To the design office,

We build robot controllers and sell complete handling cells from a catalogue to machine shops and casting finishers. Our customers now lift parts that our small arms can't, so we need a floor-standing six-axis robot arm. We expect to sell 300 a year.

It must carry 70 kg, gripper included, with the centre of gravity up to 100 mm in front of the tool face and 100 mm off its axis. Reach is 2012 mm from the vertical axis to the wrist centre, in a full circle round the base. The three main axes should reach at least 115°/s and the wrist axes 230°/s. Repeatability should be ±0.1 mm. Many customers have suspended floors, so please stay under 700 kg. If the power fails, the arm must hold its load.

Grippers fit ISO 9409-1-80-6-M8. Our floor plates take eight M20 bolts, four on 440 x 360 mm and four on 270 x 425 mm, and two 12 mm dowels at opposite corners, 215 mm from both centre lines. The cabinet supplies 380 V three-phase drives and 24 V. The gripper needs twelve signal cores and a 10 mm air line, brought through the robot to the upper arm.

Coolant and grit are everywhere, so motors and connections must be IP65. Customers change the grease themselves, with the arm still bolted down.

The arm without its cabinet should cost us no more than €17,000 to build. We mill, turn, grind, weld, fold sheet and paint in house. Outside we use iron, steel and light-metal foundries, die casters, forges, plastics moulders, gear cutters, heat treaters and the usual drive and bearing suppliers.

Please show us your reasoning along with the design.

Kind regards,
Head of products

**Design reasoning**

**What 70 kg asks of each axis**

I start with the load at its worst. With a shoulder 145 mm in front of the vertical axis, an 870 mm lower arm and a forearm of 975 mm set 210 mm off the elbow, the wrist centre reaches 145 + 870 + √(975² + 210²) = 2012 mm. The tool face is 201 mm further on. The load's centre can therefore lie √(301² + 100²) = 317 mm from the wrist centre, which is 2184 mm from J2 and 1314 mm from J3.

The payload asks 70 x 9.81 x 2.184 = 1500 N m of J2. I estimate the arm's own weight at another 2600, so J2 holds about 4100 N m. J3 holds 900 from the payload and an estimated 630 from the arm, 1530 N m together. J4 and J5 see 70 x 9.81 x 0.317 = 218 N m plus a little wrist weight, and J6 sees 69 N m.

A spring balancer could take half of J2's load. On a 150 mm crank it would pull 14 kN, and it would bring two more pivots and a cylinder that sweeps behind the arm. A larger bought reducer should cost less than that, so J2 gets a 185:1 cycloidal unit of 5500 N m. Its 35 N m motor gives 35 x 185 x 0.85 = 5500 N m, and the load uses 75 % of it. At 131°/s the motor turns 4040 rpm, so it needs a faster winding than J1's to stay within the 380 V supply. Frame and size are the same.

The other drives, after losses and the reducers' own ratings:

- J1: 117:1, 3000 N m. It lifts nothing. With about 900 kg m² stretched out (an estimate that includes the rotor), its peak of 7500 N m reaches 154°/s in a third of a second.
- J3: 112:1, 1600 N m against 1530.
- J4: 63:1, 490 N m against 218.
- J5: 70:1, 549 N m against 218.
- J6: 45:1, 245 N m against 69.

All six reducers are bought cycloidal units whose own main bearings carry the joint, helped at J5 by a thin bearing in the far cheek. That lets the lower arm hang from one side at both ends. A fork would need a second leg where J2's motor stands 265 mm out, and a second bearing at each end. J2's case is held by 24 M10 screws on a 300 mm circle. At 40 kN each and friction 0.15 they grip 21.6 kN m, twice the 11 kN m peak.

**Getting power past the elbow**

J3 has only 70 N m to spare, and that settles where the wrist motors go. J5's and J6's motors weigh 8.4 kg each. At the wrist centre they would add 165 N m. So all three wrist motors sit at the elbow, close to J3's axis, where their weight hardly loads it, and drive through the forearm. J4's gear turns a hollow reducer. J5's tube shaft runs through that, and J6's solid shaft runs inside the tube.

At the wrist, mitre gears turn both drives through 90°. J6's power must then move 94.5 mm forward, from the J5 axis to the J6 reducer's cross shaft. A toothed belt would carry about 740 N at peak there, stretch at every reversal and need a tensioner. Three module 1.5 spur gears with 36, 33 and 24 teeth do it in 12 mm of width. The price of the nested shafts is coupling: J4's motion turns both shafts, and J5's turns J6's, so the controller must add those turns.

Lash matters for repeatability. The spur gears are 16MnCr5, hobbed, case-hardened and ground, with only 0.02 module taken off each tooth. A shim behind each mitre gear sets its mesh. I expect about 1 arcmin of gear lash at the flange.

**Castings for 300 a year**

Base, turret, lower arm, elbow housing and forearm are hollow, ribbed shapes with bored seats. Welded, they would need many cut plates, stress relief and the same machining. Die-casting tools would never pay at this volume. I choose sand-cast ductile iron, with 1.2° of draft and 3 mm of stock on machined faces. The wrist housing is A356 aluminium, heat treated to T6, because weight there counts most at J3.

The lower arm is a box with 12 mm walls, cranked outward to clear the elbow. At its cable window the section is about 97 x 198 mm. Even J2's full 11 kN m would bend it to only about 40 N/mm². Trebled at the window's corners, that is still half the 250 at which common ductile iron yields. The forearm is a 96 mm tube with an 8 mm wall. Where its ribs end, the payload's 0.72 m lever gives about 11 N/mm². In normal work, stiffness sets these sizes, not strength.

Seats that must line up, such as those of J2's reducer and motor, are milled in one set-up. Guards and brackets are laser-cut sheet, mostly folded, which needs no tools of its own.

**Fourteen lines up a turning column**

Six power cables, six encoder cables, the gripper's cores and its air hose start in a sealed box behind the base. Led outside, they would have to wrap round a full turn. So J1's reducer is hollow, with its motor beside it, and a tube of 60 mm bore takes the bundle. Its 540 mm of free length twists 180°, or 333° a metre; robot cable rated for 360° will do. Ten lines go on in a loop past J2, through the hollow lower arm and in a second loop to the elbow. The gripper's outlets sit under a hood there. No cable crosses J4.

A fixed stop would cost J1 part of its circle. A swinging dog lets the turret pass 180° either way by about 1° before it lands on a soft aluminium block. J1's peak torque puts 40 kN on the striker pin and 58 kN on the block: 58,000 / (29 x 22) = 91 N/mm². Its 1050-H14 is only sure to bear 85, so the block must be widened, or bought to a proven yield above 91, before release. Rubber buffers stop J2, and a sleeved post stops J3.

**Building and servicing it**

The J1 reducer is screwed under the turret, and both go onto the base, bolted from below. J1's motor and J2's reducer and motor follow, then the lower arm. The upper arm is built on a bench: J4 reducer, collar and forearm first, then both long shafts from the wrist end, the gearbox and its motors, J3's reducer and motor, and last the wrist. It is then bolted to the lower arm and the harness is drawn in. Eighteen plugs fill, drain or check the grease rooms. J1's old grease leaves through the side of the base.

**Against the brief**

- Payload: met at J2, which stands at 75 % on the estimated weights. Not shown at J3: its 96 % rests on my 630 N m for the arm, which must be summed from the parts' weights. Above 700, J3 needs a larger reducer. J3 is the tight one: another 100 mm of overhang puts it at its rating. The supplier must confirm 5500 N m for J2's reducer at this size, and the tilting loads on the main bearings of all six.
- Reach: met, 2012 mm.
- Full circle: met, ±180°.
- Speed: met. The slowest main axis is J2 at 131°/s against 115, the slowest wrist axis J5 at 257°/s against 230.
- Repeatability: to be tested.
- Mass: 630 kg as drawn, against 700. The thickening described below must be weighed in before this is met.
- Holding without power: every motor has a brake. J2's must hold 4100 / 185 = 22 N m; to be tested.
- Tool face and floor plate: met, with six M8 on 80 mm, and eight holes for M20 bolts and two 12 mm dowel holes at the places specified.
- 380 V and 24 V: met. The motors are wound to give back no more than about 300 V at full speed.
- Gripper lines: met, twelve cores and a 10 mm hose, at the elbow.
- IP65: motors and connectors are bought to it; the closed connector box is to be tested.
- Grease change in place: met at J1, J2, J3 and J5, where a grease way leads through the reducer; to be tested at J4, which has none, and at J6, which has a port in its carrier.
- Cost: not costed; bought parts, castings and our own hours must be priced against the €17,000 before release. Bought reducers, one motor type for all three wrist axes, sand castings, sheet brackets and no balancer serve it.

One more weakness can't stay as it is. A full-speed crash into J1's stop crushes the block, and it can yield the tip of the dog, the mouth of the striker pin's seat, the turret's column where it blends into the shoulder, and the corners of the lower arm's window. All of them must be checked when the block is changed. A casting that has yielded may crack later and drop the arm with its load, so before release the column at that blend and the lower arm round its window must be thickened until such a crash leaves both below yield, which will use some of the 70 kg left under the mass limit and some of J2's reserve. The model doesn't have this thickening yet, at either place.

design.py (build123d, millimetres) builds the pieces and their assembly, and ends with product, the parts list, where each made piece names the folder of its shop programs. Its other words: bodies: what moves as one, the first standing still; joins: how the copies of a body hold; joints: a tree, each at 0 in the pose drawn; stops: copies that meet at the end of a range; couples: gears, screws, belts and cables; followers: pushed along until they touch; cables: drawn only; order: each copy with the way it comes from, and how far; show: about six seconds of the product at work; stands: false if it is held, hung or bolted down; mounted: what a wall, door or bench holds; pushed: stays until it is moved on; yearly: how many are made in a year; spec: the ratings, loads, sizes and flows of such a product; drives: what moves each axis; tools: tool points with their payload. Part 1 of 6:

FILE: design.py
"""Six-axis industrial robot: 70 kg payload, 2012 mm reach, 630 kg."""

import functools
import math
from dataclasses import dataclass, field, replace

from build123d import *


X, Y, Z = Vector(1, 0, 0), Vector(0, 1, 0), Vector(0, 0, 1)

# ---------------------------------------------------------------- axes

SHOULDER_HEIGHT, SHOULDER_OFFSET = 589, 145
ARM_LENGTH, ELBOW_OFFSET, FOREARM_LENGTH, WRIST_LENGTH = 870, 210, 975, 201
J2_LIMITS, J3_LIMITS = (-91, 140), (-208, 82)  # from upright, and from square
LEAN = 28.3

SHOULDER = Pos(SHOULDER_OFFSET, 0, SHOULDER_HEIGHT)  # on J2, upright
ARM = SHOULDER * Rot(0, -LEAN, 0)  # on J2, z along the lower arm
ELBOW = ARM * Pos(0, 0, ARM_LENGTH)  # on J3
FORE = ELBOW * Pos(0, 0, ELBOW_OFFSET)  # x along J4
WRIST = FORE * Pos(FOREARM_LENGTH, 0, 0)  # where J4, J5 and J6 meet
TO_X, TO_Y = Rot(0, 90, 0), Rot(-90, 0, 0)  # lay a turned piece's z along x or y

# ---------------------------------------------------------------- shop standards

STOCK = 3  # machining stock on castings
DRAFT, PRINT = 1.2, 35  # sand draft in degrees, and the length of a core's print
EDGE = 0.5  # chamfer on turned corners
LEAD_IN = 0.8  # chamfer at the mouth of a milled seat
EDGE_BREAK = 0.3  # milled edges that a hand meets are broken by so much
SLIP, EASY_SLIP = 0.03, 0.1  # an h7 and an e8 pilot are this much under their H7 seats
TIGHT, WIDE_TIGHT, PIN_TIGHT = 0.012, 0.025, 0.045  # interference of a small ring or hub, of a large ring, and of an s6 pin
SHEET, BEND_RADIUS, THICK_SHEET, THICK_RADIUS = 3, 3, 5, 8
BACKLASH, MITRE_BACKLASH = 0.02, 0.03  # ground off each tooth: of a spur gear in modules, of a mitre gear in mm
SHIM = 1  # the usual thickness of a shim, which is chosen at assembly
DOWEL, DOWEL_LENGTH = 8, 20
DIAMOND_D, DIAMOND_LAND = DOWEL - 0.05, 1  # a pilot centres each reducer, so its pin is relieved: it only clocks, and its hole may lie 0.17 off its radius
DIAMOND_TIGHT = 0.02  # its shank is p6, which grips in every H7 hole
PIN_SHANK, PIN_COLLAR, PIN_COLLAR_ROOM = 6, (10, 2), (11, 2.3)  # the shouldered kind, and the counterbore that shuts its collar in
PITCH = {3: 0.5, 4: 0.7, 5: 0.8, 6: 1, 8: 1.25, 10: 1.5, 12: 1.75, 16: 2}
CLEARANCE = {3: 3.4, 4: 4.5, 5: 5.5, 6: 6.6, 8: 9, 10: 11, 12: 13.5, 16: 17.5}
CAP_HEAD = {3: (5.5, 2.5), 4: (7, 3), 5: (8.5, 4), 6: (10, 5), 8: (13, 6), 10: (16, 8), 12: (18, 10), 16: (24, 14)}  # ISO 4762: head, key
BUTTON_HEAD = {3: (5.7, 1.65, 2), 4: (7.6, 2.2, 2.5), 5: (9.5, 2.75, 3), 6: (10.5, 3.3, 4), 8: (14, 4.4, 5)}  # ISO 7380: head, height, key
LOCK_NUT = (6, 10, 5.2, 7)  # ISO 7040: thread, across flats, height of the hexagon, height
RING_DEPTH, GASKET_GAP = 0.75, 0.8  # the shares of their thickness that O-rings and flat gaskets are squeezed to
DRILL_POINT = 140
FILLER, HUB_PLUG, PLUG_PITCH = 12, 22, 1.5  # DIN 906 grease plugs


@dataclass(frozen=True)
class Key:
    """DIN 6885 parallel key, with the depths of its ways in shaft and hub. Form B has square ends, and its way is open at the shaft's end."""
    shaft: float
    width: float
    height: float
    length: float
    in_shaft: float
    in_hub: float
    form: str = "A"

    @property
    def way(self):
        return self.length + self.width * (self.form == "B")


KEY_15, KEY_22, KEY_35 = Key(15, 5, 5, 14, 3, 2.3, "B"), Key(22, 6, 6, 32, 3.5, 2.8), Key(35, 10, 8, 50, 5, 3.3)
KEY_30 = Key(30, 8, 5, 20, 3.1, 2)  # low form, for the tube shaft

# ---------------------------------------------------------------- modelling helpers


def polar(radius, angle):
    return radius * math.cos(math.radians(angle)), radius * math.sin(math.radians(angle))


def evenly(count, first=0):
    return [first + 360 * k / count for k in range(count)]


def spot(axis, level, u=0, v=0):
    """The point at a level on X, Y or Z; u and v are its other two coordinates, in the order x, y, z."""
    return Vector(level, u, v) if axis.X else Vector(u, level, v) if axis.Y else Vector(u, v, level)


def spots(axis, level, points):
    return [spot(axis, level, u, v) for u, v in points]


def ring(axis, level, circle, angles, centre=(0, 0)):
    """Points on a pitch circle."""
    return spots(axis, level, [(centre[0] + u, centre[1] + v) for u, v in (polar(circle / 2, a) for a in angles)])


def outline(points):
    """A face through corners (u, v), or (u, v, radius) where the corner is rounded."""
    if sum(a[0] * b[1] - b[0] * a[1] for a, b in zip(points, [*points[1:], points[0]])) < 0:
        points = points[::-1]
    with BuildSketch() as face:
        Polygon(*[p[:2] for p in points], align=None)
        for u, v, radius in (p for p in points if len(p) > 2 and p[2]):
            fillet(face.vertices().sort_by_distance((u, v, 0))[0], radius)
    return face.sketch


def box(u0, u1, v0, v1, radius=0):
    return [(u0, v0, radius), (u1, v0, radius), (u1, v1, radius), (u0, v1, radius)]


def discs(*circles):
    """The union of circles (u, v, radius)."""
    with BuildSketch() as face:
        for u, v, radius in circles:
            with Locations((u, v)):
                Circle(radius)
    return face.sketch


def belt(radius, distance, far_radius):
    """The outline round two circles, the second one along u."""
    angle = math.degrees(math.acos((radius - far_radius) / distance))
    (a, b), (c, d) = polar(radius, angle), polar(far_radius, angle)
    with BuildSketch() as face:
        with BuildLine():
            ThreePointArc((a, b), (-radius, 0), (a, -b))
            Line((a, -b), (distance + c, -d))
            ThreePointArc((distance + c, -d), (distance + far_radius, 0), (distance + c, d))
            Line((distance + c, d), (a, b))
        make_face()
    return face.sketch


def level_plane(axis, level):
    return Plane.YZ.offset(level) if axis.X else Plane.XZ.offset(-level) if axis.Y else Plane.XY.offset(level)


def prism(shape, axis, start, end, draft=0, edge=0, mode=Mode.ADD):
    """Extrudes an outline from one level to another, with draft toward the end and that end's edges rounded."""
    face = level_plane(axis, start) * (outline(shape) if isinstance(shape, list) else shape)
    with BuildPart() as block:
        extrude(face, amount=abs(end - start), dir=axis * math.copysign(1, end - start), taper=draft)
        if edge:
            fillet([e for e in block.edges() if abs(e.center().dot(axis) - end) < 1e-3], edge)
    add(block.part, mode=mode)


def drafted(shape, axis, low, high, edge=0, mode=Mode.ADD, parting=0):
    """A prism that narrows both ways from the parting."""
    with BuildPart() as block:
        for end in (low, high):
            prism(shape, axis, parting, end, DRAFT, edge)
    add(block.part, mode=mode)


def spun(profile, axis=Z, centre=(0, 0), mode=Mode.ADD):
    """Revolves corners (radius, level) about an axis."""
    origin, radial = spot(axis, 0, *centre), Y if axis.X else X
    revolve(Plane(origin, x_dir=radial, z_dir=radial.cross(axis)) * outline(profile), Axis(origin, axis), mode=mode)


def steps(start, *lands):
    """Corners (radius, level) of a stepped round, from lands (diameter, level at which it ends)."""
    corners = []
    for d, end in lands:
        corners += [(d / 2, start), (d / 2, end)]
        start = end
    return corners


def solid(side):
    """Closes one side of a profile along the axis."""
    return [(0, side[0][1]), *side, (0, side[-1][1])]


@dataclass(frozen=True)
class Turned:
    """A round piece: its outside and its bore as corners (radius, level) from one end to the other."""
    outside: list
    bore: list = ()
    edge: float = EDGE

    @property
    def profile(self):
        """The closed profile, every square outer corner chamfered."""
        corners = [*self.outside, *self.bore[::-1]] if self.bore else solid(self.outside)
        turn = math.copysign(1, self.outside[-1][1] - self.outside[0][1])
        broken = []
        for a, b, c in zip([corners[-1], *corners], corners, [*corners[1:], corners[0]]):
            back, on = Vector(*a) - Vector(*b), Vector(*c) - Vector(*b)
            if self.edge and b[0] and abs(back.dot(on)) < 1e-6 and on.cross(back).Z * turn > 0 and min(back.length, on.length) > 2 * self.edge:
                broken += [(b[0] + v.X / v.length * self.edge, b[1] + v.Y / v.length * self.edge) for v in (back, on)]
            else:
                broken.append(b)
        return broken


@dataclass(frozen=True)
class Holes:
    """Like holes. Each starts at a point of `at` and runs against `way`; a counterbore (diameter, height) stands on that point."""
    name: str
    way: Vector
    at: list
    d: float
    depth: float
    kind: str = "drill"  # or tap, ream
    through: bool = True
    counterbore: tuple = None
    fine: float = 0
    over: float = 0  # metal that may stand above the start
    tip: float = DRILL_POINT

    @property
    def pitch(self):
        return self.fine or PITCH[self.d]

    @property
    def drill(self):
        return round(self.d - self.pitch + 0.01, 1) if self.kind == "tap" else self.d - 0.2 if self.kind == "ream" else self.d

    @property
    def drilled(self):
        """Depth of the drill's full diameter."""
        return self.depth + (0 if self.through else 3 * self.pitch if self.kind == "tap" else 1.5 if self.kind == "ream" else 0)

    @property
    def point(self):
        return self.drill / 2 / math.tan(math.radians(self.tip / 2))

    @property
    def places(self):
        return [Plane(p, z_dir=self.way).location for p in self.at]

    def mate(self, grip, d, depth, place=Location(), through=False, kind="tap"):
        """The holes in line with these, in the piece that lies one grip further down."""
        at = [(place * Pos(p - self.way * grip)).position for p in self.at]
        way = (place * Pos(self.way)).position - place.position
        return Holes(self.name, Vector(*(round(v, 9) for v in way)), at, d, depth, kind, through)

    def opposite(self, place=Location()):
        """The like holes in the piece that lies on this face."""
        holes = self.mate(0, self.d, self.depth, place, kind=self.kind)
        return replace(holes, way=-holes.way)

    def shapes(self):
        side = [(self.d / 2, self.over), (self.d / 2, -self.depth)]
        if self.counterbore:
            side = [(self.counterbore[0] / 2, self.counterbore[1]), (self.counterbore[0] / 2, 0), (self.d / 2, 0), side[1]]
        if self.kind == "ream" and not self.through:
            side[-1] = (self.d / 2, 0.5 - self.drilled)
        if self.drilled > self.depth:
            side += [(self.drill / 2, side[-1][1]), (self.drill / 2, -self.drilled)]
        with BuildPart() as hole:
            spun([(0, side[0][1]), *side, (0, -self.drilled - (0 if self.through else self.point))])
        return [place * hole.part for place in self.places]

    def threads(self):
        return [{"male": False, "d": self.d, "pitch": self.pitch, "from": list(p), "to": list(p - self.way * self.depth)} for p in self.at] if self.kind == "tap" else []


def bolt_holes(name, way, at, size, grip, counterbore=None):
    return Holes(name, way, at, CLEARANCE[size], grip, counterbore=counterbore)


def tapped(name, way, at, size, depth, through=False, over=0):
    return Holes(name, way, at, size, depth, "tap", through, over=over)


def port(name, way, at, size, depth, over=0):
    """A grease port through a wall."""
    return Holes(name, way, at, size, depth, "tap", True, fine=PLUG_PITCH, over=over)


def dowel_hole(name, way, at):
    """For half of a dowel or diamond pin."""
    return Holes(name, way, at, DOWEL, DOWEL_LENGTH / 2, "ream", through=False)


def collared(hole):
    """A dowel hole that takes the collar and the head of a shouldered pin."""
    return replace(hole, at=[p - hole.way * PIN_COLLAR_ROOM[1] for p in hole.at], depth=hole.depth - PIN_COLLAR[1], counterbore=PIN_COLLAR_ROOM)


def circled(hole):
    """A hole that the gantry mill opens with an end mill has a flat bottom."""
    return replace(hole, tip=180)


def home_mark(way, point):
    """Two of these, one on each side of a joint, take the pins of the mastering gauge when the joint stands at its zero."""
    return Holes("home mark", way, [Vector(point)], 6, 6, "ream", through=False, over=STOCK, tip=118)


@dataclass(frozen=True)
class Seat:
    """A round recess that opens toward `way`, between two levels; its floor is open inside the diameter `inner`."""
    name: str
    way: Vector
    mouth: float
    floor: float
    d: float
    inner: float = 0
    centre: tuple = (0, 0)
    fit: bool = True  # finished to H7, with a lead-in
    cored: bool = True

    @property
    def sign(self):
        return self.way.dot(X + Y + Z)

    def shapes(self):
        r, lead = self.d / 2, LEAD_IN * self.fit
        mouth = [(r + lead, self.mouth), (r, self.mouth - self.sign * lead)] if lead else [(r, self.mouth)]
        with BuildPart() as recess:
            spun(solid([*mouth, (r, self.floor)]), self.way * self.sign, self.centre)
        return [recess.part]


@dataclass(frozen=True)
class Facing:
    """A flat face at a level, cut from the stock within an outline."""
    name: str
    way: Vector
    level: float
    shape: list
    place: Location = field(default_factory=Location)

    def shapes(self):
        sign = self.way.dot(X + Y + Z)
        with BuildPart() as stock:
            prism(self.shape, self.way * sign, self.level, self.level + sign * 2 * STOCK)
        return [self.place * stock.part]


@dataclass(frozen=True)
class Channel:
    """The milled groove of an O-ring in a face; its middle runs round circles (u, v, radius), rounded where they meet."""
    name: str
    way: Vector
    level: float
    circles: list
    cord: float

    @property
    def shape(self):
        with BuildSketch() as middle:
            add(discs(*self.circles))
            if len(self.circles) > 1:
                fillet([v for v in middle.vertices() if sum(abs(math.dist((v.X, v.Y), (u, w)) - r) < 1e-3 for u, w, r in self.circles) > 1], 4 * self.cord)
        return middle.sketch

    @property
    def width(self):
        return {1.5: 2, 2: 3}[self.cord]

    @property
    def floor(self):
        return self.level - self.way.dot(X + Y + Z) * RING_DEPTH * self.cord

    def shapes(self):
        with BuildPart() as groove:
            for side, mode in ((1, Mode.ADD), (-1, Mode.SUBTRACT)):
                with BuildSketch(mode=Mode.PRIVATE) as flank:
                    offset(self.shape, side * self.width / 2)
                prism(flank.sketch, self.way * self.way.dot(X + Y + Z), self.level, self.floor, mode=mode)
        return [groove.part]


def ring_channel(name, way, level, ring_size, centre=(0, 0)):
    return Channel(name, way, level, [(*centre, sum(ring_size) / 2)], ring_size[1])


def machine(cuts):
    """Takes faces, seats and holes out of the piece in hand."""
    if cuts:
        add([shape for cut in cuts for shape in cut.shapes()], mode=Mode.SUBTRACT)


def core_seats(cuts):
    """Adds to a core the room of each seat, less its stock."""
    for seat in (c for c in cuts if isinstance(c, Seat) and c.cored):
        out = seat.sign * STOCK
        spun(solid(steps(seat.mouth + 3 * out, (seat.d - 2 * STOCK, seat.floor + out))), seat.way * seat.sign, seat.centre)


def taper(run):
    """What draft takes off a side over a length."""
    return abs(run) * math.tan(math.radians(DRAFT))


def cored(cuts, name, mouth=None):
    """Two corners (radius, level) of a core that is drawn along its axis: a seat less its stock, with draft, from its mouth to its floor."""
    seat, = (c for c in cuts if isinstance(c, Seat) and c.name == name)
    start, end = seat.mouth + seat.sign * STOCK if mouth is None else mouth, seat.floor + seat.sign * STOCK
    return [(seat.d / 2 - STOCK + side * taper(end - start) / 2, level) for side, level in ((1, start), (-1, end))]


def core_print(corner, length):
    """The corner at the end of the print that stands on a corner of a core."""
    return corner[0] - 2 * taper(length), corner[1] + length


def round_core(side, axis=Z, centre=(0, 0), pointed=False):
    """The ends of one that lies in the mould's parting are pointed, for draft."""
    (first, start), (last, end) = side[0][:2], side[-1][:2]
    with BuildPart() as core:
        spun([(0, start - 0.1 * first * pointed), *side, (0, end + 0.1 * last * pointed)], axis, centre)
    return core.part


def blend(part, radius):
    """Rounds the corner in which the feature just added meets the piece."""
    fillet(part.edges(Select.NEW), radius)


def hub_keyway(key, start, end):
    prism(box(0, key.shaft / 2 + key.in_hub, -key.width / 2, key.width / 2), Z, start, end, mode=Mode.SUBTRACT)


def shaft_keyway(key, middle):
    with BuildSketch() as way:
        with Locations((0, middle)):
            SlotOverall(key.way, key.width, rotation=90)
    prism(way.sketch, X, key.shaft / 2 - key.in_shaft, key.shaft, mode=Mode.SUBTRACT)


def key_place(key, middle):
    return Pos(key.shaft / 2 - key.in_shaft, 0, middle) * TO_X


def ring_groove(ring_size, level, into, axis=Z, centre=(0, 0)):
    """Cuts the face groove of an O-ring (bore, cord); `into` is the way from the face into the metal."""
    bore, cord = ring_size
    spun(box(bore / 2 - 0.15 * cord, bore / 2 + 1.2 * cord, level, level + into * RING_DEPTH * cord), axis, centre, mode=Mode.SUBTRACT)


def ring_place(ring_size, level, into):
    return Pos(0, 0, level + into * RING_DEPTH * ring_size[1] / 2)


# ---------------------------------------------------------------- sheet metal


@dataclass(frozen=True)
class Folded:
    """A sheet piece. Walls are outlines on the sheet's middle, drawn to sharp corners; a wall that shares an edge with an earlier one is bent from it."""
    walls: list
    holes: list = ()
    windows: list = ()
    thickness: float = SHEET
    radius: float = BEND_RADIUS


def wall(axis, level, points):
    """Corners (point, radius) of a wall that stands square to an axis."""
    return [(spot(axis, level, *p[:2]), p[2] if len(p) > 2 else 0) for p in points]


def strip(axis, low, high, path, corner=0):
    """The walls of a strip of even width, bent along a path; the corners of its ends are rounded."""
    ends = lambda k: corner if k in (0, len(path) - 1) else 0
    return [[(spot(axis, side, *path[j]), ends(j)) for side, j in ((low, k), (low, k + 1), (high, k + 1), (high, k))] for k in range(len(path) - 1)]


def wall_edges(corners):
    """Each edge of a wall with the direction from it into the wall, and the wall's normal."""
    points = [p for p, _ in corners]
    edges = list(zip(points, [*points[1:], points[0]]))
    normal = sum((a.cross(b) for a, b in edges), Vector()).normalized()
    return [(a, b, normal.cross(b - a).normalized()) for a, b in edges], normal


def wall_face(plane, corners):
    return outline([(q.X, q.Y, radius) for q, radius in ((plane.to_local_coords(p), radius) for p, radius in corners)])


def fold_up(sheet):
    """The planes and trimmed faces of the walls, and each bend as (parent, child, a, b, outward, inward, angle, setback)."""
    planes, bends, t = [], [], sheet.thickness
    for k, corners in enumerate(sheet.walls):
        edges, normal = wall_edges(corners)
        for j in range(k):
            for a, b, into in wall_edges(sheet.walls[j])[0]:
                for c, d, inward in edges:
                    if min((a - c).length + (b - d).length, (a - d).length + (b - c).length) < 1e-3:
                        angle = math.atan2(inward.dot(planes[j].z_dir), -inward.dot(into))
                        normal = planes[j].z_dir * math.cos(angle) + into * math.sin(angle)
                        bends.append((j, k, a, b, -into, inward, angle, (sheet.radius + t / 2) * math.tan(abs(angle) / 2)))
        square = min((X, Y, Z), key=lambda v: abs(v.dot(normal)))
        planes.append(Plane(corners[0][0], x_dir=square - normal * square.dot(normal), z_dir=normal))
    faces = []
    for k, (plane, corners) in enumerate(zip(planes, sheet.walls)):
        whole = wall_face(plane, corners)
        with BuildSketch() as face:
            add(whole)
            for parent, child, a, b, outward, inward, _, setback in (b for b in bends if k in b[:2]):
                into, along = -outward if k == parent else inward, (b - a).normalized()
                strips = [(a - along * t, b + along * t, setback)]
                for end, side in ((a, -along * t), (b, along * t)):  # a relief where the wall runs on past the bend
                    if whole.face().is_inside(plane.to_local_coords(end + side * 2 + into * 0.1)):
                        strips.append((end, end + side, setback + t))
                for p, q, deep in strips:
                    add(wall_face(plane, [(v, 0) for v in (p, q, q + into * deep, p + into * deep)]), mode=Mode.SUBTRACT)
            for window in sheet.windows:
                if all(abs(plane.to_local_coords(p).Z) < 1e-3 for p, _ in window):
                    add(wall_face(plane, window), mode=Mode.SUBTRACT)
            for holes in (h for h in sheet.holes if abs(h.way.dot(plane.z_dir)) > 0.999):
                for q in (plane.to_local_coords(p) for p in holes.at):
                    if abs(q.Z) < t:
                        with Locations((q.X, q.Y)):
                            Circle(holes.d / 2, mode=Mode.SUBTRACT)
        faces.append(face.sketch)
    return planes, faces, bends


def fold(sheet):
    """Adds the walls and bends of a sheet piece."""
    planes, faces, bends = fold_up(sheet)
    t = sheet.thickness
    for plane, face in zip(planes, faces):
        extrude(plane.offset(-t / 2) * face, amount=t, dir=plane.z_dir)
    for parent, _, a, b, outward, _, angle, setback in bends:
        up = planes[parent].z_dir * math.copysign(1, angle)
        a, b = a - outward * setback, b - outward * setback
        edge = Face(Wire.make_polygon([a - up * t / 2, b - up * t / 2, b + up * t / 2, a + up * t / 2]))
        revolve(edge, Axis(a + up * (sheet.radius + t / 2), outward.cross(up)), math.degrees(abs(angle)))


# ---------------------------------------------------------------- gears


@dataclass(frozen=True)
class Spur:
    """A spur gear: its teeth between two levels, on a turned blank."""
    module: float
    teeth: int
    start: float
    end: float

    @property
    def radius(self):
        return self.module * self.teeth / 2

    @property
    def tip(self):
        return self.module * (self.teeth + 2)

    @property
    def backlash(self):
        return BACKLASH * self.module


def half_tooth(radius, pitch_radius, module, backlash):
    """Half the angle that a 20 degree involute tooth covers at a radius."""
    base = pitch_radius * math.cos(math.radians(20))
    involute = lambda r: (lambda a: math.tan(a) - a)(math.acos(min(1, base / r)))
    return math.degrees((math.pi * module / 2 - backlash) / 2 / pitch_radius + involute(pitch_radius) - involute(radius))


def gap_edges(module, radius, backlash, angle=0):
    """The flanks and the floor of the gap between two teeth, centred on an angle."""
    root, tip = radius - 1.25 * module, radius + 1.02 * module
    foot = max(radius * math.cos(math.radians(20)), radius - 0.9 * module)
    half = lambda r: 90 * module / radius - half_tooth(r, radius, module, backlash)
    at = lambda r, side: polar(r, angle + side * half(r))
    floor = [polar(root, angle + side * max(half(foot) - math.degrees(0.16 * module / root), 0.1)) for side in (-1, 1)]
    flank = lambda side: Edge.make_three_point_arc(*[at(r, side) for r in (tip, (foot + tip) / 2, foot)[::-side]])
    return [flank(-1), Edge.make_line(at(foot, -1), floor[0]), Edge.make_line(*floor), Edge.make_line(floor[1], at(foot, 1)), flank(1)]


def cut_teeth(gear):
    gaps = [gap_edges(gear.module, gear.radius, gear.backlash, a) for a in evenly(gear.teeth, 180 / gear.teeth)]
    clear = lambda p: p * (1 + gear.module / p.length)
    edges = [e for gap, then in zip(gaps, [*gaps[1:], gaps[0]]) for a, b in [(gap[-1] @ 1, then[0] @ 0)] for e in (*gap, Edge.make_line(a, clear((a + b) / 2)), Edge.make_line(clear((a + b) / 2), b))]
    waste = Face(Wire.make_circle(gear.tip), [Wire(edges)])
    extrude(Plane.XY.offset(gear.start) * waste, amount=gear.end - gear.start, dir=Z, mode=Mode.SUBTRACT, clean=False)


def in_mesh(driver, turn, toward, follower):
    """The turn at which a gear meshes with a driver that stands at `turn`; it lies at the angle `toward` from the driver."""
    return toward + 180 + 180 / follower.teeth - (turn - toward) * driver.teeth / follower.teeth


@dataclass(frozen=True)
class Mitre:
    """A mitre gear with its apex at the origin and its back toward +z."""
    module: float
    teeth: int
    face: float
    front: float
    back: float
    hub: float
    key: Key

    @property
    def mount(self):
        """The level of the face that carries it, behind its shim, which touches a bearing's inner ring alone."""
        return self.back + SHIM


def mitre_body(gear):
    m, cone = gear.module, gear.module * gear.teeth / math.sqrt(2)
    at = lambda rise, share: ((cone + rise) * share / math.sqrt(2), (cone - rise) * share / math.sqrt(2))
    toe, bore = 1 - gear.face / cone, gear.key.shaft / 2
    recess, rim = at(m, toe), at(-2.2 * m, 1)
    spun([(bore, gear.front), (sum(recess) - gear.front, gear.front), recess, at(m, 1), rim, (gear.hub / 2, rim[1]), (gear.hub / 2, gear.back), (bore, gear.back)])
    with BuildPart() as cutter:  # the gap on the back cone, drawn in toward the apex
        sections = []
        for share in (toe - 0.02, 1.02):
            gap = gap_edges(m * share, cone * share, MITRE_BACKLASH * share)
            top = Vector(share * (cone + 2 * m), 0)
            closed = Wire([*gap, Edge.make_line(gap[-1] @ 1, top), Edge.make_line(top, gap[0] @ 0)])
            sections.append(Plane((0, 0, share * cone * math.sqrt(2)), x_dir=X - Z, z_dir=X + Z) * Face(closed))
        loft(sections, ruled=True)
    with PolarLocations(0, gear.teeth, 180 / gear.teeth):
        add(cutter.part, mode=Mode.SUBTRACT)
    hub_keyway(gear.key, gear.front, gear.back)


def mitre_mesh(gear, turn, toward, back_toward):
    """The turn of a mitre gear's mate; `toward` is the angle at which the gear sees the mate's axis, `back_toward` that at which the mate sees the gear's."""
    return back_toward + 180 / gear.teeth - (turn - toward)


# ---------------------------------------------------------------- standard parts


@functools.cache
def cap_screw(d, length):
    head, key = CAP_HEAD[d]
    with BuildPart() as screw:
        spun(solid([(d / 2 - 0.5, -length), (d / 2, 0.5 - length), (d / 2, 0), (head / 2, 0), (head / 2, 0.9 * d), (head / 2 - 0.1 * d, d)]))
        with BuildSketch(Plane.XY.offset(d)):
            RegularPolygon(key / 2, 6, major_radius=False)
        extrude(amount=-0.55 * d, mode=Mode.SUBTRACT)
    return screw.part


@functools.cache
def button_screw(d, length):
    head, height, key = BUTTON_HEAD[d]
    with BuildPart() as screw:
        spun(solid([(d / 2 - 0.5, -length), (d / 2, 0.5 - length), (d / 2, 0), (head / 2, 0), (head / 2, 0.2 * height), (0.38 * head, 0.7 * height), (0.25 * head, height)]))
        with BuildSketch(Plane.XY.offset(height)):
            RegularPolygon(key / 2, 6, major_radius=False)
        extrude(amount=-0.6 * height, mode=Mode.SUBTRACT)
    return screw.part


@functools.cache
def socket_plug(d, length):
    """A headless screw: set screw or taper plug."""
    with BuildPart() as plug:
        spun(solid([(d / 2 - 0.6, -length), (d / 2, 0.6 - length), (d / 2, 0)]))
        with BuildSketch():
            RegularPolygon(min(d, 20) / 4, 6, major_radius=False)
        extrude(amount=-length / 2, mode=Mode.SUBTRACT)
    return plug.part


def make_lock_nut():
    d, flats, hexagon, height = LOCK_NUT
    with BuildPart() as nut:
        with BuildSketch():
            RegularPolygon(flats / 2, 6, major_radius=False)
        extrude(amount=hexagon)
        spun([(0, hexagon), (0.47 * flats, hexagon), (0.47 * flats, height, 0.07 * flats), (0, height)])
        spun(solid(steps(0, (d, height))), mode=Mode.SUBTRACT)
    return nut.part


@functools.cache
def washer(bore, outer, thickness):
    with BuildPart() as part:
        spun(box(bore / 2, outer / 2, 0, thickness))
    return part.part


@functools.cache
def dowel(d, length):
    with BuildPart() as pin:
        spun(Turned(steps(0, (d, length)), edge=0.1 * d).profile)
    return pin.part


@functools.cache
def diamond_pin(shank, length, d=DOWEL):
    """A round shank and a diamond head, whose two lands lie across the joint's radius; the thin shank has a collar."""
    waist = DIAMOND_D / 2 - 1
    with BuildPart() as pin:
        spun(Turned(steps(shank, (DIAMOND_D, length))).profile)
        prism([(i * u, i * v) for i in (-1, 1) for u, v in ((DIAMOND_LAND / 2, -DIAMOND_D / 2), (waist, 0), (DIAMOND_LAND / 2, DIAMOND_D / 2))], Z, shank, length, mode=Mode.INTERSECT)
        prism(discs((0, 0, waist)), Z, shank - 1, shank + 1)
        spun(Turned(steps(0, (d + DIAMOND_TIGHT, shank))).profile)
        if d == PIN_SHANK:
            prism(discs((0, 0, PIN_COLLAR[0] / 2)), Z, shank, shank + PIN_COLLAR[1])
    return pin.part


@functools.cache
def parallel_key(key):
    with BuildPart() as part:
        with BuildSketch():
            if key.form == "B":
                Rectangle(key.length, key.width)
            else:
                SlotOverall(key.length, key.width)
        extrude(amount=key.height)
        chamfer(part.edges().filter_by(Axis.Z, reverse=True), 0.3)
    return part.part


def raceway(bore, outer, width, gap=0):
    """Corners (radius, level) across the inner ring's groove, in which the balls hold the outer ring both ways."""
    r, depth = 0.34 * bore + 0.16 * outer + gap, 0.07 * (outer - bore)
    return [(r, 0.3 * width), (r - depth, 0.4 * width), (r - depth, 0.6 * width), (r, 0.7 * width)]


@functools.cache
def outer_ring(bore, outer, width):
    """A ball bearing's outer ring, with its balls, cage and seals."""
    balls, rim = raceway(bore, outer, width, 0.05), 0.45 * bore + 0.55 * outer
    with BuildPart() as part:
        spun(Turned(steps(0, (outer, width)), [*steps(0, (rim, 0.8)), (balls[0][0], 0.8), *balls, (balls[0][0], width - 0.8), *steps(width - 0.8, (rim, width))], 0.3).profile)
    return part.part


@functools.cache
def inner_ring(bore, outer, width):
    groove = raceway(bore, outer, width)
    with BuildPart() as part:
        spun(Turned([(groove[0][0], 0), *groove, (groove[0][0], width)], steps(0, (bore, width)), 0.3).profile)
    return part.part


@functools.cache
def lip_seal(bore, outer, width):
    """DIN 3760 A, open toward +z."""
    r, h, w = bore / 2, (outer - bore) / 2, width
    rim = [(0.93, 0), (1, 0.1), (1, 0.9), (0.93, 1), (0.76, 1), (0.72, 0.95), (0.72, 0.28)]
    lip = [(0.3, 0.28), (0.25, 0.42), (0.36, 0.6), (0.36, 0.88), (0.23, 0.95), (0, 0.72), (0.2, 0.28), (0.22, 0)]
    with BuildPart() as seal:
        spun([*[(r + a * h, b * w) for a, b in rim], *[(r + a * w, b * w) for a, b in lip]])
    return seal.part


@functools.cache
def o_ring(bore, cord):
    with BuildPart() as part:
        Torus((bore + cord) / 2, cord / 2)
    return part.part


def make_circlip():
    """DIN 471, 30 x 1.5."""
    with BuildPart() as clip:
        with BuildSketch():
            with Locations((0, 0.7)):
                Circle(CIRCLIP_GROOVE / 2 + 2.8)
            with Locations((0, -CIRCLIP_GROOVE / 2 - 1)):
                RectangleRounded(12, 8, 1.5)
                Rectangle(4.2, 12, mode=Mode.SUBTRACT)
            Circle(CIRCLIP_GROOVE / 2, mode=Mode.SUBTRACT)
            with Locations(*[(side * 4, -CIRCLIP_GROOVE / 2 - 2.5) for side in (-1, 1)]):
                Circle(1, mode=Mode.SUBTRACT)
        extrude(amount=CIRCLIP_WIDTH)
    return clip.part


CIRCLIP_GROOVE, CIRCLIP_WIDTH = 28.6, 1.5

# ---------------------------------------------------------------- what holds the harness

HARNESS_PITCH, ENCODER_CABLE, LOOP_SLEEVE, J1_SLEEVE, CONDUIT_D = 12, 6.5, 36, 48, 42
# Each line: its diameter, its place in the bundle through J1, and, if it goes on to the elbow, its places in the flat clamps and in the round sleeves.
LINES = {"J1 power": (13, (0, 15.5), None, None), "J1 encoder": (ENCODER_CABLE, (-11, 15), None, None),
         "J2 power": (14.5, (16, -2), None, None), "J2 encoder": (ENCODER_CABLE, (11.5, 15), None, None),
         "J3 power": (11, (-7, -5), (-2, -1), (-4.5, -10.5)), "J3 encoder": (ENCODER_CABLE, (-13, -13.5), (-4, 1), (-12, 6.5)),
         "J4 power": (9, (-8.5, 6.5), (0, -1), (2, -2)), "J4 encoder": (ENCODER_CABLE, (-17.5, 6), (-2, 1), (-5.5, 4)),
         "J5 power": (9, (4.5, 3.5), (2, -1), (6, -10.5)), "J5 encoder": (ENCODER_CABLE, (17, 9.5), (2, 1), (8.5, 10.5)),
         "J6 power": (9, (4, -7.5), (4, -1), (12, -3.5)), "J6 encoder": (ENCODER_CABLE, (13, -13.5), (4, 1), (12.5, 5)),
         "user": (7, (6, -17.5), (0, 1), (1, 6.5)), "air": (10, (-4, -16.5), (-4, -1), (-11.5, -2))}
J1_BUNDLE = {name: (*place, d / 2) for name, (d, place, _, _) in LINES.items()}
FLAT_BUNDLE = {name: (slot[0] * HARNESS_PITCH / 2, slot[1] * HARNESS_PITCH / 2, d / 2) for name, (d, _, slot, _) in LINES.items() if slot}
ROUND_BUNDLE = {name: place for name, (*_, place) in LINES.items() if place}
GROMMET_HOLE, GROMMET_LENGTH = 76, 12
GLAND_D, GLAND_LENGTH, GLAND_CIRCLE, GLAND_EAR, GLAND_EARS = 90, 20, 102, 14, (40, 220)  # at these angles a driver passes the turret's shoulder
CONDUIT_CLAMP = (71, 58, 30)
CONDUIT_CLAMP_BOLTS = bolt_holes("conduit clamp screws", Y, spots(Y, 15, [(-26, 0), (26, 0)]), 6, 15 + CONDUIT_CLAMP[1] / 2, (11, CONDUIT_CLAMP[1] / 2 - 15))
BLOCK_HALF, BLOCK_BACK, BLOCK_FRONT, BLOCK_LENGTH, BLOCK_PITCH = 38, 22, 17, 20, 30
BLOCK_THREADS = tapped("clamp block", -Y, spots(Y, -BLOCK_BACK, [(k * BLOCK_PITCH, 0) for k in (-1, 0, 1)]), 4, 8)


def make_grommet():
    """A split rubber plug, 2 larger than its hole, with a way along z for each cable of the flat bundle and a lip on each side of the wall."""
    half, r = GROMMET_LENGTH / 2, GROMMET_HOLE / 2 + 1
    side = [(r, half), (r + 2, half), (r - 2, half + 2.5)]
    with BuildPart() as grommet:
        spun(solid([*[(u, -v) for u, v in side[::-1]], *side]))
        prism(discs(*FLAT_BUNDLE.values()), Z, -GROMMET_LENGTH, GROMMET_LENGTH, mode=Mode.SUBTRACT)
    return grommet.part


def gland_bolts(side):
    """The screws of a gland that lies with its other side on the casting."""
    return bolt_holes("gland screws", Z * side, ring(Z, side * GLAND_LENGTH / 2, GLAND_CIRCLE, GLAND_EARS), 6, GLAND_LENGTH)


@functools.cache
def make_gland():
    """A split frame with two ears, which squeezes a rubber insert round each cable of the J1 bundle; a thick gasket on either face seals on a cast wall."""
    with BuildPart() as gland:
        with BuildSketch(Plane.XY.offset(-GLAND_LENGTH / 2)):
            Circle(GLAND_D / 2)
            SlotCenterToCenter(GLAND_CIRCLE, GLAND_EAR, rotation=GLAND_EARS[0])
        extrude(amount=GLAND_LENGTH)
        prism(discs(*J1_BUNDLE.values()), Z, -GLAND_LENGTH, GLAND_LENGTH, mode=Mode.SUBTRACT)
        machine([gland_bolts(1)])
    return gland.part


def make_conduit_clamp():
    """DIN 3015-1, size 6: two halves round the conduit, which runs along z."""
    width, height, length = CONDUIT_CLAMP
    with BuildPart() as clamp:
        prism(box(-width / 2, width / 2, -length / 2, length / 2, 8), Y, -height / 2, height / 2)
        prism(discs((0, 0, CONDUIT_D / 2)), Z, -length, length, mode=Mode.SUBTRACT)
        machine([CONDUIT_CLAMP_BOLTS])
    return clamp.part


@functools.cache
def make_clamp_block():
    """A split frame with a rubber insert for each cable of the flat bundle, which runs along z."""
    with BuildPart() as block:
        prism(box(-BLOCK_HALF, BLOCK_HALF, -BLOCK_BACK, BLOCK_FRONT, 3), Z, -BLOCK_LENGTH / 2, BLOCK_LENGTH / 2)
        prism(discs(*FLAT_BUNDLE.values()), Z, -BLOCK_LENGTH / 2, BLOCK_LENGTH / 2, mode=Mode.SUBTRACT)
        machine([replace(BLOCK_THREADS, kind="drill")])
    return block.part


def block_bolts(place, grip):
    """The holes for a clamp block's two screws, in what lies behind its back."""
    return replace(BLOCK_THREADS, at=BLOCK_THREADS.at[::2]).mate(-grip, CLEARANCE[4], grip, place, True, "drill")


# ---------------------------------------------------------------- servo motors: flange on z = 0, shaft toward +z, sockets on +x


@dataclass(frozen=True)
class Motor:
    frame: float
    flange: float
    body: float  # from the flange's face to the end of the stator housing
    brake: float  # to the end of the finned brake housing
    length: float
    finned: float
    cap: float
    spigot: float
    circle: float
    screw: int
    key: Key
    shaft: float
    end_screw: int
    seal: tuple
    plug: tuple  # of the power cable

    @property
    def holes(self):
        return bolt_holes("motor screws", -Z, ring(Z, -self.flange, self.circle, evenly(4, 45)), self.screw, self.flange)

    @property
    def shaft_thread(self):
        return tapped("shaft end", Z, [Z * self.shaft], self.end_screw, 2.4 * self.end_screw)

    @property
    def key_middle(self):
        return self.shaft - self.key.length / 2 - 5

    @property
    def sockets(self):
        """Where the power plug and the encoder plug seat."""
        top = self.frame / 2
        return Pos(top + self.plug[1] / 2 + 2, -BOX_WIDTH / 2, -self.flange - 24) * Rot(90, 0, 0), Pos(top + BOX_HEIGHT, 0, 14 - self.body) * TO_X


MOTOR_SPIGOT, MOTOR_SHOULDER = 4, 5.5  # the shaft's shoulder holds a gear clear of the spigot
MOTOR_FINS = 40
BOX_WIDTH, BOX_HEIGHT = 44, 29  # terminal boxes
SMALL_PLUG, LARGE_PLUG = (18, 26, 19), (28, 36, 26)  # thread, diameter, length
SOCKET_HEIGHT, PLUG_OUTLET = 8, (18, 13.5)
LARGE_MOTOR = Motor(176, 18, 195, 235, 265, 146, 104, 114.3, 200, 12, KEY_35, 79, 12, (124, 3), LARGE_PLUG)  # 5.5 kW
ELBOW_MOTOR = replace(LARGE_MOTOR, body=128, brake=172, length=202, plug=SMALL_PLUG)  # 3 kW
WRIST_MOTOR = Motor(130, 12, 104, 131, 166, 118, 82, 110, 145, 8, KEY_22, 55, 8, (115, 2), SMALL_PLUG)  # 2 kW


@functools.cache
def make_motor_housing(motor):
    half, stator = motor.frame / 2, 0.84 * motor.frame
    notch = motor.circle / 2 - CAP_HEAD[motor.screw][0] / 2 - 2.5
    with BuildPart() as housing:
        prism(box(-half, half, -half, half, 0.07 * motor.frame), Z, 0, -motor.flange)
        with BuildSketch(Plane.XY.offset(-motor.flange)) as section:
            Rectangle(motor.frame, motor.frame)
            with PolarLocations(notch + half, 4, 45):  # flutes that give the driver room
                RectangleRounded(motor.frame, motor.frame, 8, mode=Mode.SUBTRACT)
            fillet(section.vertices(), 6)
        extrude(amount=motor.flange - motor.body)
        with BuildSketch(Plane.XY.offset(-motor.flange - 8)):  # grooves along each side
            with PolarLocations(half, 4):
                with Locations((0, -0.42 * half), (0, 0.42 * half)):
                    RectangleRounded(8, 0.1 * motor.frame, 2)
        extrude(amount=motor.flange + 30 - motor.body, mode=Mode.SUBTRACT)
        fins = [polar(motor.finned / 2 - deep, a + step) for a in evenly(MOTOR_FINS) for deep, step in ((0, -2.5), (0, 2.5), (4.5, 3.2), (4.5, 360 / MOTOR_FINS - 3.2))]
        prism(fins, Z, -motor.body, -motor.brake)  # cooling fins over the brake
        spun(solid(steps(0, (motor.spigot - SLIP, MOTOR_SPIGOT))))
        for z0, z1, height in ((-motor.flange - 46, -motor.flange - 2, motor.plug[1] + 3), (-motor.body - 2, 32 - motor.body, BOX_HEIGHT)):
            prism(box(-BOX_WIDTH / 2, BOX_WIDTH / 2, z0, z1, 4), X, half - 1, half + height, edge=2)
        for socket, plug in zip(motor.sockets, (motor.plug, SMALL_PLUG)):
            with Locations(socket):
                Cylinder(plug[0] / 2, SOCKET_HEIGHT, align=(Align.CENTER, Align.CENTER, Align.MIN))
        journal = motor.key.shaft + 8.1
        spun(solid(steps(MOTOR_SPIGOT, (journal, -motor.flange - 4), (stator, 8 - motor.body), (journal, -motor.body), (motor.finned - 22, -motor.brake))), mode=Mode.SUBTRACT)
        ring_groove(motor.seal, 0, -1)
        machine([motor.holes])
    return housing.part


@functools.cache
def make_motor_stator(motor):
    """Laminations with their end windings"""
    outer, bore, start, end = 0.84 * motor.frame, 0.5 * motor.frame, -motor.flange - 6, 10 - motor.body
    with BuildPart() as stator:
        spun([*steps(start, (outer - 16, start - 12), (outer, end + 12), (outer - 16, end)), *steps(end, (bore + 8, end + 12), (bore, start - 12), (bore + 8, start))])
    return stator.part

@functools.cache
def make_motor_rotor(motor):
    """Shaft and magnets"""
    journal = motor.key.shaft + 8
    with BuildPart() as rotor:
        spun(Turned(steps(-motor.brake - 14, (10, -motor.brake), (journal, 8.1 - motor.body), (journal + 8, 22 - motor.body), (0.5 * motor.frame - 1.5, -motor.flange - 18),
                          (journal + 8, -motor.flange - 4.1), (journal, MOTOR_SHOULDER), (motor.key.shaft, motor.shaft))).profile)
        shaft_keyway(motor.key, motor.key_middle)
        machine([motor.shaft_thread])
    return rotor.part


@functools.cache
def make_motor_brake(motor):
    """Spring-applied brake: magnet body, armature, disc and plate"""
    d, z = motor.finned - 22, -motor.body
    with BuildPart() as brake:
        spun([*steps(z, (d, z - 14), (d - 6, z - 18), (d - 20, z - 21), (d - 6, z - 25)), *steps(z - 25, (motor.key.shaft + 9, z))])
    return brake.part


@functools.cache
def make_motor_encoder(motor):
    """The cap with the encoder and its board inside."""
    z, r = -motor.brake, motor.cap / 2
    with BuildPart() as encoder:
        spun([(5.5, z - 2), (r - 4, z - 2), (r - 4, z), (motor.finned / 2 - 5, z), (motor.finned / 2 - 8, z - 5), (r, z - 6), (r, -motor.length, 5), (0, -motor.length),
              (0, 3 - motor.length), (r - 3, 3 - motor.length), (r - 3, z - 6), (22, z - 6), (22, z - 18), (r - 8, z - 18), (r - 8, z - 19.6), (0, z - 19.6), (0, z - 16), (5.5, z - 16)])
    return encoder.part


def make_power_plug(size=SMALL_PLUG):
    """A keyed plug with a coupling ring."""
    socket, d, length = size
    with BuildPart() as plug:
        spun(Turned(steps(0, (d - 3, SOCKET_HEIGHT), (d, length)), edge=1).profile)
        spun(solid(steps(0, (socket, SOCKET_HEIGHT))), mode=Mode.SUBTRACT)
    return plug.part


def make_encoder_plug():
    """The same with its outlet to the side."""
    with BuildPart() as plug:
        add(make_power_plug())
        prism(discs((0, PLUG_OUTLET[1], 4.8)), Y, 0, PLUG_OUTLET[0])
    return plug.part


def motor_seat(motor, place, depth, through=False):
    """The tapped holes under a motor."""
    return motor.holes.mate(motor.flange, motor.screw, depth, place, through)


def end_washer(d, thickness, screw):
    return Turned(steps(0, (d, thickness)), steps(0, (CLEARANCE[screw], thickness)), 0)


def turned_piece(shape, *cuts):
    with BuildPart() as piece:
        spun(shape.profile)
        machine(cuts)
    return piece.part


def gear_piece(blank, gear, key=None, keyed=None, cuts=()):
    with BuildPart() as piece:
        spun(blank.profile)
        cut_teeth(gear)
        if key:
            hub_keyway(key, *(keyed or (blank.bore[0][1], blank.bore[-1][1])))
        machine(cuts)
    return piece.part


def sheet_piece(sheet):
    with BuildPart() as piece:
        fold(sheet)
    return piece.part


def casting(skin, room, cuts):
    with BuildPart() as piece:
        add(skin)
        add(room, mode=Mode.SUBTRACT)
        machine(cuts)
    return piece.part


# ---------------------------------------------------------------- J1 reducer: hollow cycloidal unit, 40:1

DRUM_TOP, SKIRT_UNDER = 198, 270
J1_RATIO = 40
J1_CASE_D, J1_SPIGOT_D, J1_CARRIER_D = 344, 288, 260
J1_CASE_FOOT, J1_CARRIER_FACE, J1_CARRIER_TOP = DRUM_TOP + 2, DRUM_TOP - 10, 300
J1_CASE_RING, J1_CARRIER_RING = (292, 3), (80, 2)  # the second seals on the collar of the cable tube
DECK_UNDER = 160
J1_CASE_BOLTS = bolt_holes("J1 case screws", -Z, ring(Z, 214, 318, evenly(12, 15)), 12, SKIRT_UNDER - 214, (20, 14))
J1_CARRIER_BOLTS = bolt_holes("J1 carrier screws", -Z, ring(Z, DECK_UNDER + 2, 200, evenly(12, 15)), 16, J1_CARRIER_FACE - DECK_UNDER - 2, (26, 4))
J1_CARRIER_THREADS = J1_CARRIER_BOLTS.mate(J1_CARRIER_BOLTS.depth, 16, 30)
J1_CASE_DOWEL, J1_CARRIER_DOWEL = dowel_hole("J1 dowel", Z, ring(Z, SKIRT_UNDER, 318, [90])), dowel_hole("J1 dowel", -Z, ring(Z, J1_CARRIER_FACE, 200, [270]))
J1_WAY, J1_WAY_RING = Holes("J1 grease way", -Z, ring(Z, J1_CARRIER_FACE, 200, [90]), 8, J1_CARRIER_TOP - J1_CARRIER_FACE), (14, 2)  # old grease leaves downward, through the base
TUBE_D, TUBE_BORE, TUBE_COLLAR, TUBE_TOP, SLEEVE_BORE = 70, 60, 90, 398, 78

CENTRE_GEAR = Spur(2.5, 76, 342, 368)
CENTRE_BEARING, CENTRE_BEARING_AT = (100, 125, 13), 371
CENTRE_PILOT = 90
CENTRE_BLANK = Turned(steps(CENTRE_GEAR.start, (CENTRE_GEAR.tip, CENTRE_GEAR.end), (107, CENTRE_BEARING_AT), (CENTRE_BEARING[0], CENTRE_BEARING_AT + CENTRE_BEARING[2])),
                      steps(CENTRE_GEAR.start, (CENTRE_PILOT, CENTRE_GEAR.start + 7), (SLEEVE_BORE, CENTRE_BEARING_AT + CENTRE_BEARING[2])))
CENTRE_BOLTS = bolt_holes("centre gear screws", Z, ring(Z, CENTRE_GEAR.end - 9, 130, evenly(6)), 8, CENTRE_GEAR.end - 9 - CENTRE_GEAR.start, (14, 9))
CENTRE_PULLER = tapped("puller holes", Z, ring(Z, CENTRE_GEAR.end, 160, (30, 210)), 8, CENTRE_GEAR.end - CENTRE_GEAR.start, through=True)
CENTRE_THREADS = CENTRE_BOLTS.mate(CENTRE_BOLTS.depth, 8, 16, through=True)


def make_j1_reducer_case():
    with BuildPart() as case:
        spun(Turned(steps(J1_CASE_FOOT, (J1_CASE_D, SKIRT_UNDER), (J1_SPIGOT_D - SLIP, SKIRT_UNDER + 10)), steps(J1_CASE_FOOT, (J1_CARRIER_D + 0.2, 228), (J1_CARRIER_D - 15.8, 256), (J1_CARRIER_D + 0.2, SKIRT_UNDER + 10)), 1).profile)
        ring_groove(J1_CASE_RING, SKIRT_UNDER, -1)
        machine([J1_CASE_BOLTS, J1_CASE_DOWEL])
    return case.part


def make_j1_reducer_carrier():
    with BuildPart() as carrier:
        spun(Turned(steps(J1_CARRIER_FACE, (J1_CARRIER_D - SLIP, 227.9), (J1_CARRIER_D - 16, 256.1), (J1_CARRIER_D - SLIP, 282), (220, J1_CARRIER_TOP)),
                    steps(J1_CARRIER_FACE, (TUBE_D + 4, 232), (106, 250), (100, J1_CARRIER_TOP)), 1).profile)
        ring_groove(J1_CARRIER_RING, J1_CARRIER_FACE, 1)
        ring_groove(J1_WAY_RING, J1_CARRIER_FACE, 1, Z, tuple(J1_WAY.at[0])[:2])
        machine([J1_CARRIER_THREADS, J1_CARRIER_DOWEL, J1_WAY])
    return carrier.part


def make_j1_reducer_input():
    z = CENTRE_GEAR.start
    with BuildPart() as sleeve:
        spun(Turned(steps(232.1, (105.8, 249.9), (99.8, z - CENTRE_THREADS.depth), (148, z), (CENTRE_PILOT - SLIP, z + 6)), steps(232.1, (SLEEVE_BORE, z + 6))).profile)
        machine([CENTRE_THREADS])
    return sleeve.part


def make_centre_gear():
    return gear_piece(CENTRE_BLANK, CENTRE_GEAR, cuts=[CENTRE_BOLTS, CENTRE_PULLER])


# ---------------------------------------------------------------- base

FOOT_HALF, FOOT_TOP, FOOT_CORNER, FOOT_WAIST = 245, 30, 203, 230
FOOT_PAD, FOOT_BAY, DATUM_PAD = 117, 81, (125, 176, 250)  # corner pads, the bays between them, and two datum pads
DATUM_PADS = [box(FOOT_HALF - 10, DATUM_PAD[2], *DATUM_PAD[:2], 2), box(-DATUM_PAD[1], -DATUM_PAD[0], -DATUM_PAD[2], 10 - FOOT_HALF, 2)]
BOX_REAR, BOX_FRONT, BOX_HALF, BOX_UNDER, BOX_TOP, BOX_WALL = -451, -215, 142, 10, 212, 14
BOX_PAD = box(-374, -222, -117, 117, 8)
BOX_PAD_TOP, DOG_PIVOT, STOP_BLOCK = 216, -341, (-271, -231, 88, 126, 241)  # from x, to x, from y, to y, top
DOG_LAND, DOG_UNDER = box(-368, -226, -STOP_BLOCK[2], STOP_BLOCK[2], 4), BOX_PAD_TOP + 2
DOG_TOP, DOG_BUSH_D, DOG_BUSH_FOOT = DOG_UNDER + 22, 30, DOG_UNDER - 40  # the dog lies on a milled land; its bush stands deep in the box's roof
CRUSH_X, CRUSH_WIDTH = sum(STOP_BLOCK[:2]) / 2, 28  # a crush block lies on the land against each stop block
CRUSH_BOLTS = bolt_holes("crush block screws", Z, spots(Z, DOG_TOP, [(CRUSH_X, side * (STOP_BLOCK[2] - 10)) for side in (1, -1)]), 5, DOG_TOP - DOG_UNDER)
COVER_D, COVER_SEAT, COVER_SHEET = 440, 8, 2
GASKET, PLATE_SHEET = 2, 6
BULKHEAD, BULKHEAD_Z = (-241, -225), 98  # the wall that closes the connector box, and the height of its gland
BASE_GLAND = Plane((BULKHEAD[0] - GLAND_LENGTH / 2, 0, BULKHEAD_Z), x_dir=-Z, z_dir=X).location
BASE_GLAND_THREADS = gland_bolts(-1).mate(GLAND_LENGTH, 6, BULKHEAD[1] - BULKHEAD[0], BASE_GLAND, through=True)
DRUM = [(0, 26), (212.5, 26), (197, DRUM_TOP, 4), (0, DRUM_TOP)]
DRUM_FOOT = [(200, 26), (223, 26), (222, FOOT_TOP + 0.5), (212.6, FOOT_TOP + 2.5, 6), (209, 48), (200, 48)]
DRUM_ROOM = [(0, -30), (196, -30), (196, 66), (186, DECK_UNDER, 16), (0, DECK_UNDER)]
RIB, RIB_WIDTH = [(228, 26), (214, 176)], 32  # how far it stands out at its foot and at its top

FLOOR_HOLES = Holes("floor bolts", Z, spots(Z, FOOT_TOP, [(i * u, j * v) for u, v in ((220, 180), (135, 212.5)) for i in (-1, 1) for j in (-1, 1)]), 21.5, FOOT_TOP, over=2)
FLOOR_DOWELS = Holes("floor dowels", Z, spots(Z, FOOT_TOP, [(215, -215), (-215, 215)]), 12, FOOT_TOP, "ream")
COVER_BOLTS = bolt_holes("bottom cover screws", -Z, ring(Z, COVER_SEAT - COVER_SHEET, 414, evenly(8, 22.5)), 6, COVER_SHEET)
PLATE_BACK = BOX_REAR - GASKET_GAP * GASKET
PLATE_FACE = PLATE_BACK - PLATE_SHEET
PLATE_BOLTS = bolt_holes("connector plate screws", -X, spots(X, PLATE_FACE, [*[(y, z) for y in (-110, 0, 110) for z in (BOX_UNDER + 8, BOX_TOP - 8)], (-131, 111), (131, 111)]), 6, PLATE_SHEET)
DOG_THREAD = tapped("dog pivot", Z, [Vector(DOG_PIVOT, 0, DOG_BUSH_FOOT)], 12, 20)
J1_RELIEF = J1_CASE_FOOT - 4  # the drum is milled to this level under the turning case
J1_DRAIN = port("J1 drain", Y, [Vector(0, 198, 173)], FILLER, 12, over=STOCK)
J1_DRAIN_WAYS = [Holes("J1 drain", Y, J1_DRAIN.at, J1_DRAIN.drill, 104, through=False, over=STOCK), replace(J1_WAY, way=Z, depth=14, through=False)]
BASE_EARTH = tapped("earth screw", -X, [Vector(BULKHEAD[0], -75, 62)], 5, 8)
BASE_CUTS = [
    Facing("foot", -Z, 0, box(-255, 255, -255, 255)),
    Seat("bottom cover", -Z, 0, COVER_SEAT, COVER_D, 386, fit=False),
    Facing("box rim", -X, BOX_REAR, box(-150, 150, 0, 220)),
    Facing("dog land", Z, DOG_UNDER, DOG_LAND),
    *[Facing("stop block", Y * -side, side * STOP_BLOCK[2], box(STOP_BLOCK[0] - 2, STOP_BLOCK[1] + 2, DOG_UNDER, STOP_BLOCK[4] + 2)) for side in (-1, 1)],
    Seat("dog bush", Z, DOG_UNDER, DOG_BUSH_FOOT, DOG_BUSH_D, 0, (DOG_PIVOT, 0), cored=False),
    Seat("room under the J1 case", Z, DRUM_TOP, J1_RELIEF, J1_CASE_D + 8, J1_CARRIER_D - 2 * STOCK, fit=False, cored=False),
    Seat("J1 carrier", Z, J1_RELIEF, J1_CARRIER_FACE, J1_CARRIER_D, 60),
    Seat("tube collar", Z, J1_CARRIER_FACE, J1_CARRIER_FACE - 6, TUBE_COLLAR, 60),
    Seat("tube", Z, J1_CARRIER_FACE - 6, DECK_UNDER - 4, TUBE_D + 0.5, 64, fit=False),
    FLOOR_HOLES, FLOOR_DOWELS, J1_CARRIER_BOLTS, circled(J1_CARRIER_DOWEL.opposite()), DOG_THREAD, *J1_DRAIN_WAYS, J1_DRAIN, home_mark(Y, (0, 197, 188)),
    COVER_BOLTS.mate(COVER_SHEET, 6, 12), PLATE_BOLTS.mate(BOX_REAR - PLATE_FACE, 6, 14), BASE_EARTH, CRUSH_BOLTS.mate(CRUSH_BOLTS.depth, 5, 10), BASE_GLAND_THREADS,
]


def foot_outline():
    corners = []
    for side in range(4):  # the front and the near side carry a datum pad
        half = [(FOOT_WAIST, FOOT_BAY, 12), (FOOT_HALF, FOOT_PAD, 12), (FOOT_HALF, FOOT_CORNER, 10)]
        corners += [(*tuple((Rot(0, 0, 90 * side) * Pos(u, v)).position)[:2], r) for u, v, r in [(u, -v, r) for u, v, r in half[::-1]] + half]
    return corners


@functools.cache
def base_skin():
    with BuildPart() as skin:
        spun(DRUM)
        with BuildPart(mode=Mode.PRIVATE) as rib:
            with BuildSketch(Plane.XY.offset(RIB[0][1])):
                add(outline(box(170, RIB[0][0], -RIB_WIDTH / 2 - 1, RIB_WIDTH / 2 + 1, 7)))
            with BuildSketch(Plane.XY.offset(RIB[1][1])):
                add(outline(box(180, RIB[1][0], 3 - RIB_WIDTH / 2, RIB_WIDTH / 2 - 3, 7)))
            loft()
            fillet(rib.edges().group_by(Axis.Z)[-1], 6)
        with PolarLocations(0, 4, 45):
            add(rib.part)
        fillet([e for e in skin.edges(Select.NEW) if e.center().Z > FOOT_TOP], 6)
        spun(DRUM_FOOT)
        prism(foot_outline(), Z, -STOCK, FOOT_TOP, DRAFT, 3)
        for pad in DATUM_PADS:
            prism(pad, Z, -STOCK, FOOT_TOP - 4, DRAFT)
        nose = [(BOX_FRONT - 20, BOX_HALF, 8), (BOX_FRONT, BOX_HALF - 20, 8)]
        prism([(BOX_REAR - 20, -BOX_HALF, 8), *[(u, -v, r) for u, v, r in nose], *nose[::-1], (BOX_REAR - 20, BOX_HALF, 8)], Z, BOX_UNDER, BOX_TOP, DRAFT, 2)
        prism(box(-BOX_HALF - 1, BOX_HALF + 1, 0, BOX_TOP + 1), X, BOX_REAR - STOCK, BOX_REAR - 30, mode=Mode.SUBTRACT)
        prism(box(BOX_FRONT - 20, -150, -116, 116), Z, BOX_UNDER + 4, 172, DRAFT, 5)  # the duct between box and drum
        prism(BOX_PAD, Z, BOX_TOP - 2, BOX_PAD_TOP, DRAFT, 2)
        prism(DOG_LAND, Z, BOX_TOP, DOG_UNDER + STOCK, DRAFT)
        x0, x1, y0, y1, top = STOP_BLOCK
        for side in (-1, 1):
            prism(box(x0, x1, side * (y0 - STOCK), side * y1, 4), Z, BOX_TOP, top, DRAFT, 3)
    return skin.part


@functools.cache
def base_room():
    inside = BOX_HALF - BOX_WALL - 5
    with BuildPart() as room:
        spun(DRUM_ROOM)
        prism(box(-inside, inside, BOX_UNDER + BOX_WALL + 2, BOX_TOP - BOX_WALL - 2, 14), X, BOX_REAR - 40, BULKHEAD[0], edge=10)
        spun(solid([(17, DOG_BUSH_FOOT - 32), (36, BOX_TOP)]), Z, (DOG_PIVOT, 0), Mode.SUBTRACT)  # a boss keeps the dog's bush and screw out of the box
        prism(discs((0, BULKHEAD_Z, GROMMET_HOLE / 2)), X, *BULKHEAD)
        prism(box(-98, 98, 42, 152, 16), X, BULKHEAD[1], -140)
        core_seats(BASE_CUTS)
    return room.part


def make_base():
    return casting(base_skin(), base_room(), BASE_CUTS)


CABLE_TUBE = Turned(steps(DECK_UNDER - 2, (TUBE_D, J1_CARRIER_FACE - 6), (TUBE_COLLAR - EASY_SLIP, J1_CARRIER_FACE - 0.1), (TUBE_D, TUBE_TOP)), steps(DECK_UNDER - 2, (TUBE_BORE, TUBE_TOP)), 1.5)


def make_cable_tube():
    return turned_piece(CABLE_TUBE)


def make_bottom_cover():
    with BuildPart() as cover:
        prism(discs((0, 0, COVER_D / 2 - 2)), Z, COVER_SEAT - COVER_SHEET, COVER_SEAT)
        machine([COVER_BOLTS])
    return cover.part


# The swinging dog lets J1 pass 180 degrees either way before its flank lies flat on a crush block. That bears the drive's peak torque (58 kN on it).
# A crash at full speed, stretched out with the payload (2.7 kJ), upsets it from 43 to 18 while J1 runs on by 12 degrees; the striker pin then bears 135 kN, and the block is changed.
DOG_SWING, DOG_HEAD, DOG_FLANK_END = 14, 22, -224
DOG_TIP, DOG_TIP_FROM, DOG_TIP_HALF, DOG_TIP_TOP = -180, -216, 16, SKIRT_UNDER - 3
DOG_SIDE = [(DOG_PIVOT - DOG_HEAD, DOG_HEAD, DOG_HEAD - 1), (DOG_FLANK_END, DOG_HEAD, 12), (DOG_TIP - 20, DOG_TIP_HALF, 12), (DOG_TIP, DOG_TIP_HALF, 4)]
CRUSH_FACE = [(x, (x - DOG_PIVOT) * math.tan(math.radians(DOG_SWING)) + DOG_HEAD / math.cos(math.radians(DOG_SWING)), 1) for x in (CRUSH_X - CRUSH_WIDTH / 2, CRUSH_X + CRUSH_WIDTH / 2)]
CRUSH_OUTLINE = [*CRUSH_FACE, *[(x, STOP_BLOCK[2], 1) for x, *_ in CRUSH_FACE[::-1]]]
CRUSH_HOLE = replace(CRUSH_BOLTS, at=CRUSH_BOLTS.at[:1])
DOG_OUTLINE = [*[(x, -y, r) for x, y, r in DOG_SIDE], *DOG_SIDE[::-1]]
DOG_HOLE = Seat("pivot", Z, DOG_TOP, DOG_UNDER, DOG_BUSH_D, 0, (DOG_PIVOT, 0), cored=False)
DOG_BUSH = Turned(steps(DOG_BUSH_FOOT, (DOG_BUSH_D - 0.08, DOG_TOP + 0.2), (36, DOG_TOP + 7)), steps(DOG_BUSH_FOOT, (CLEARANCE[12], DOG_TOP - 4), (19, DOG_TOP + 7)))
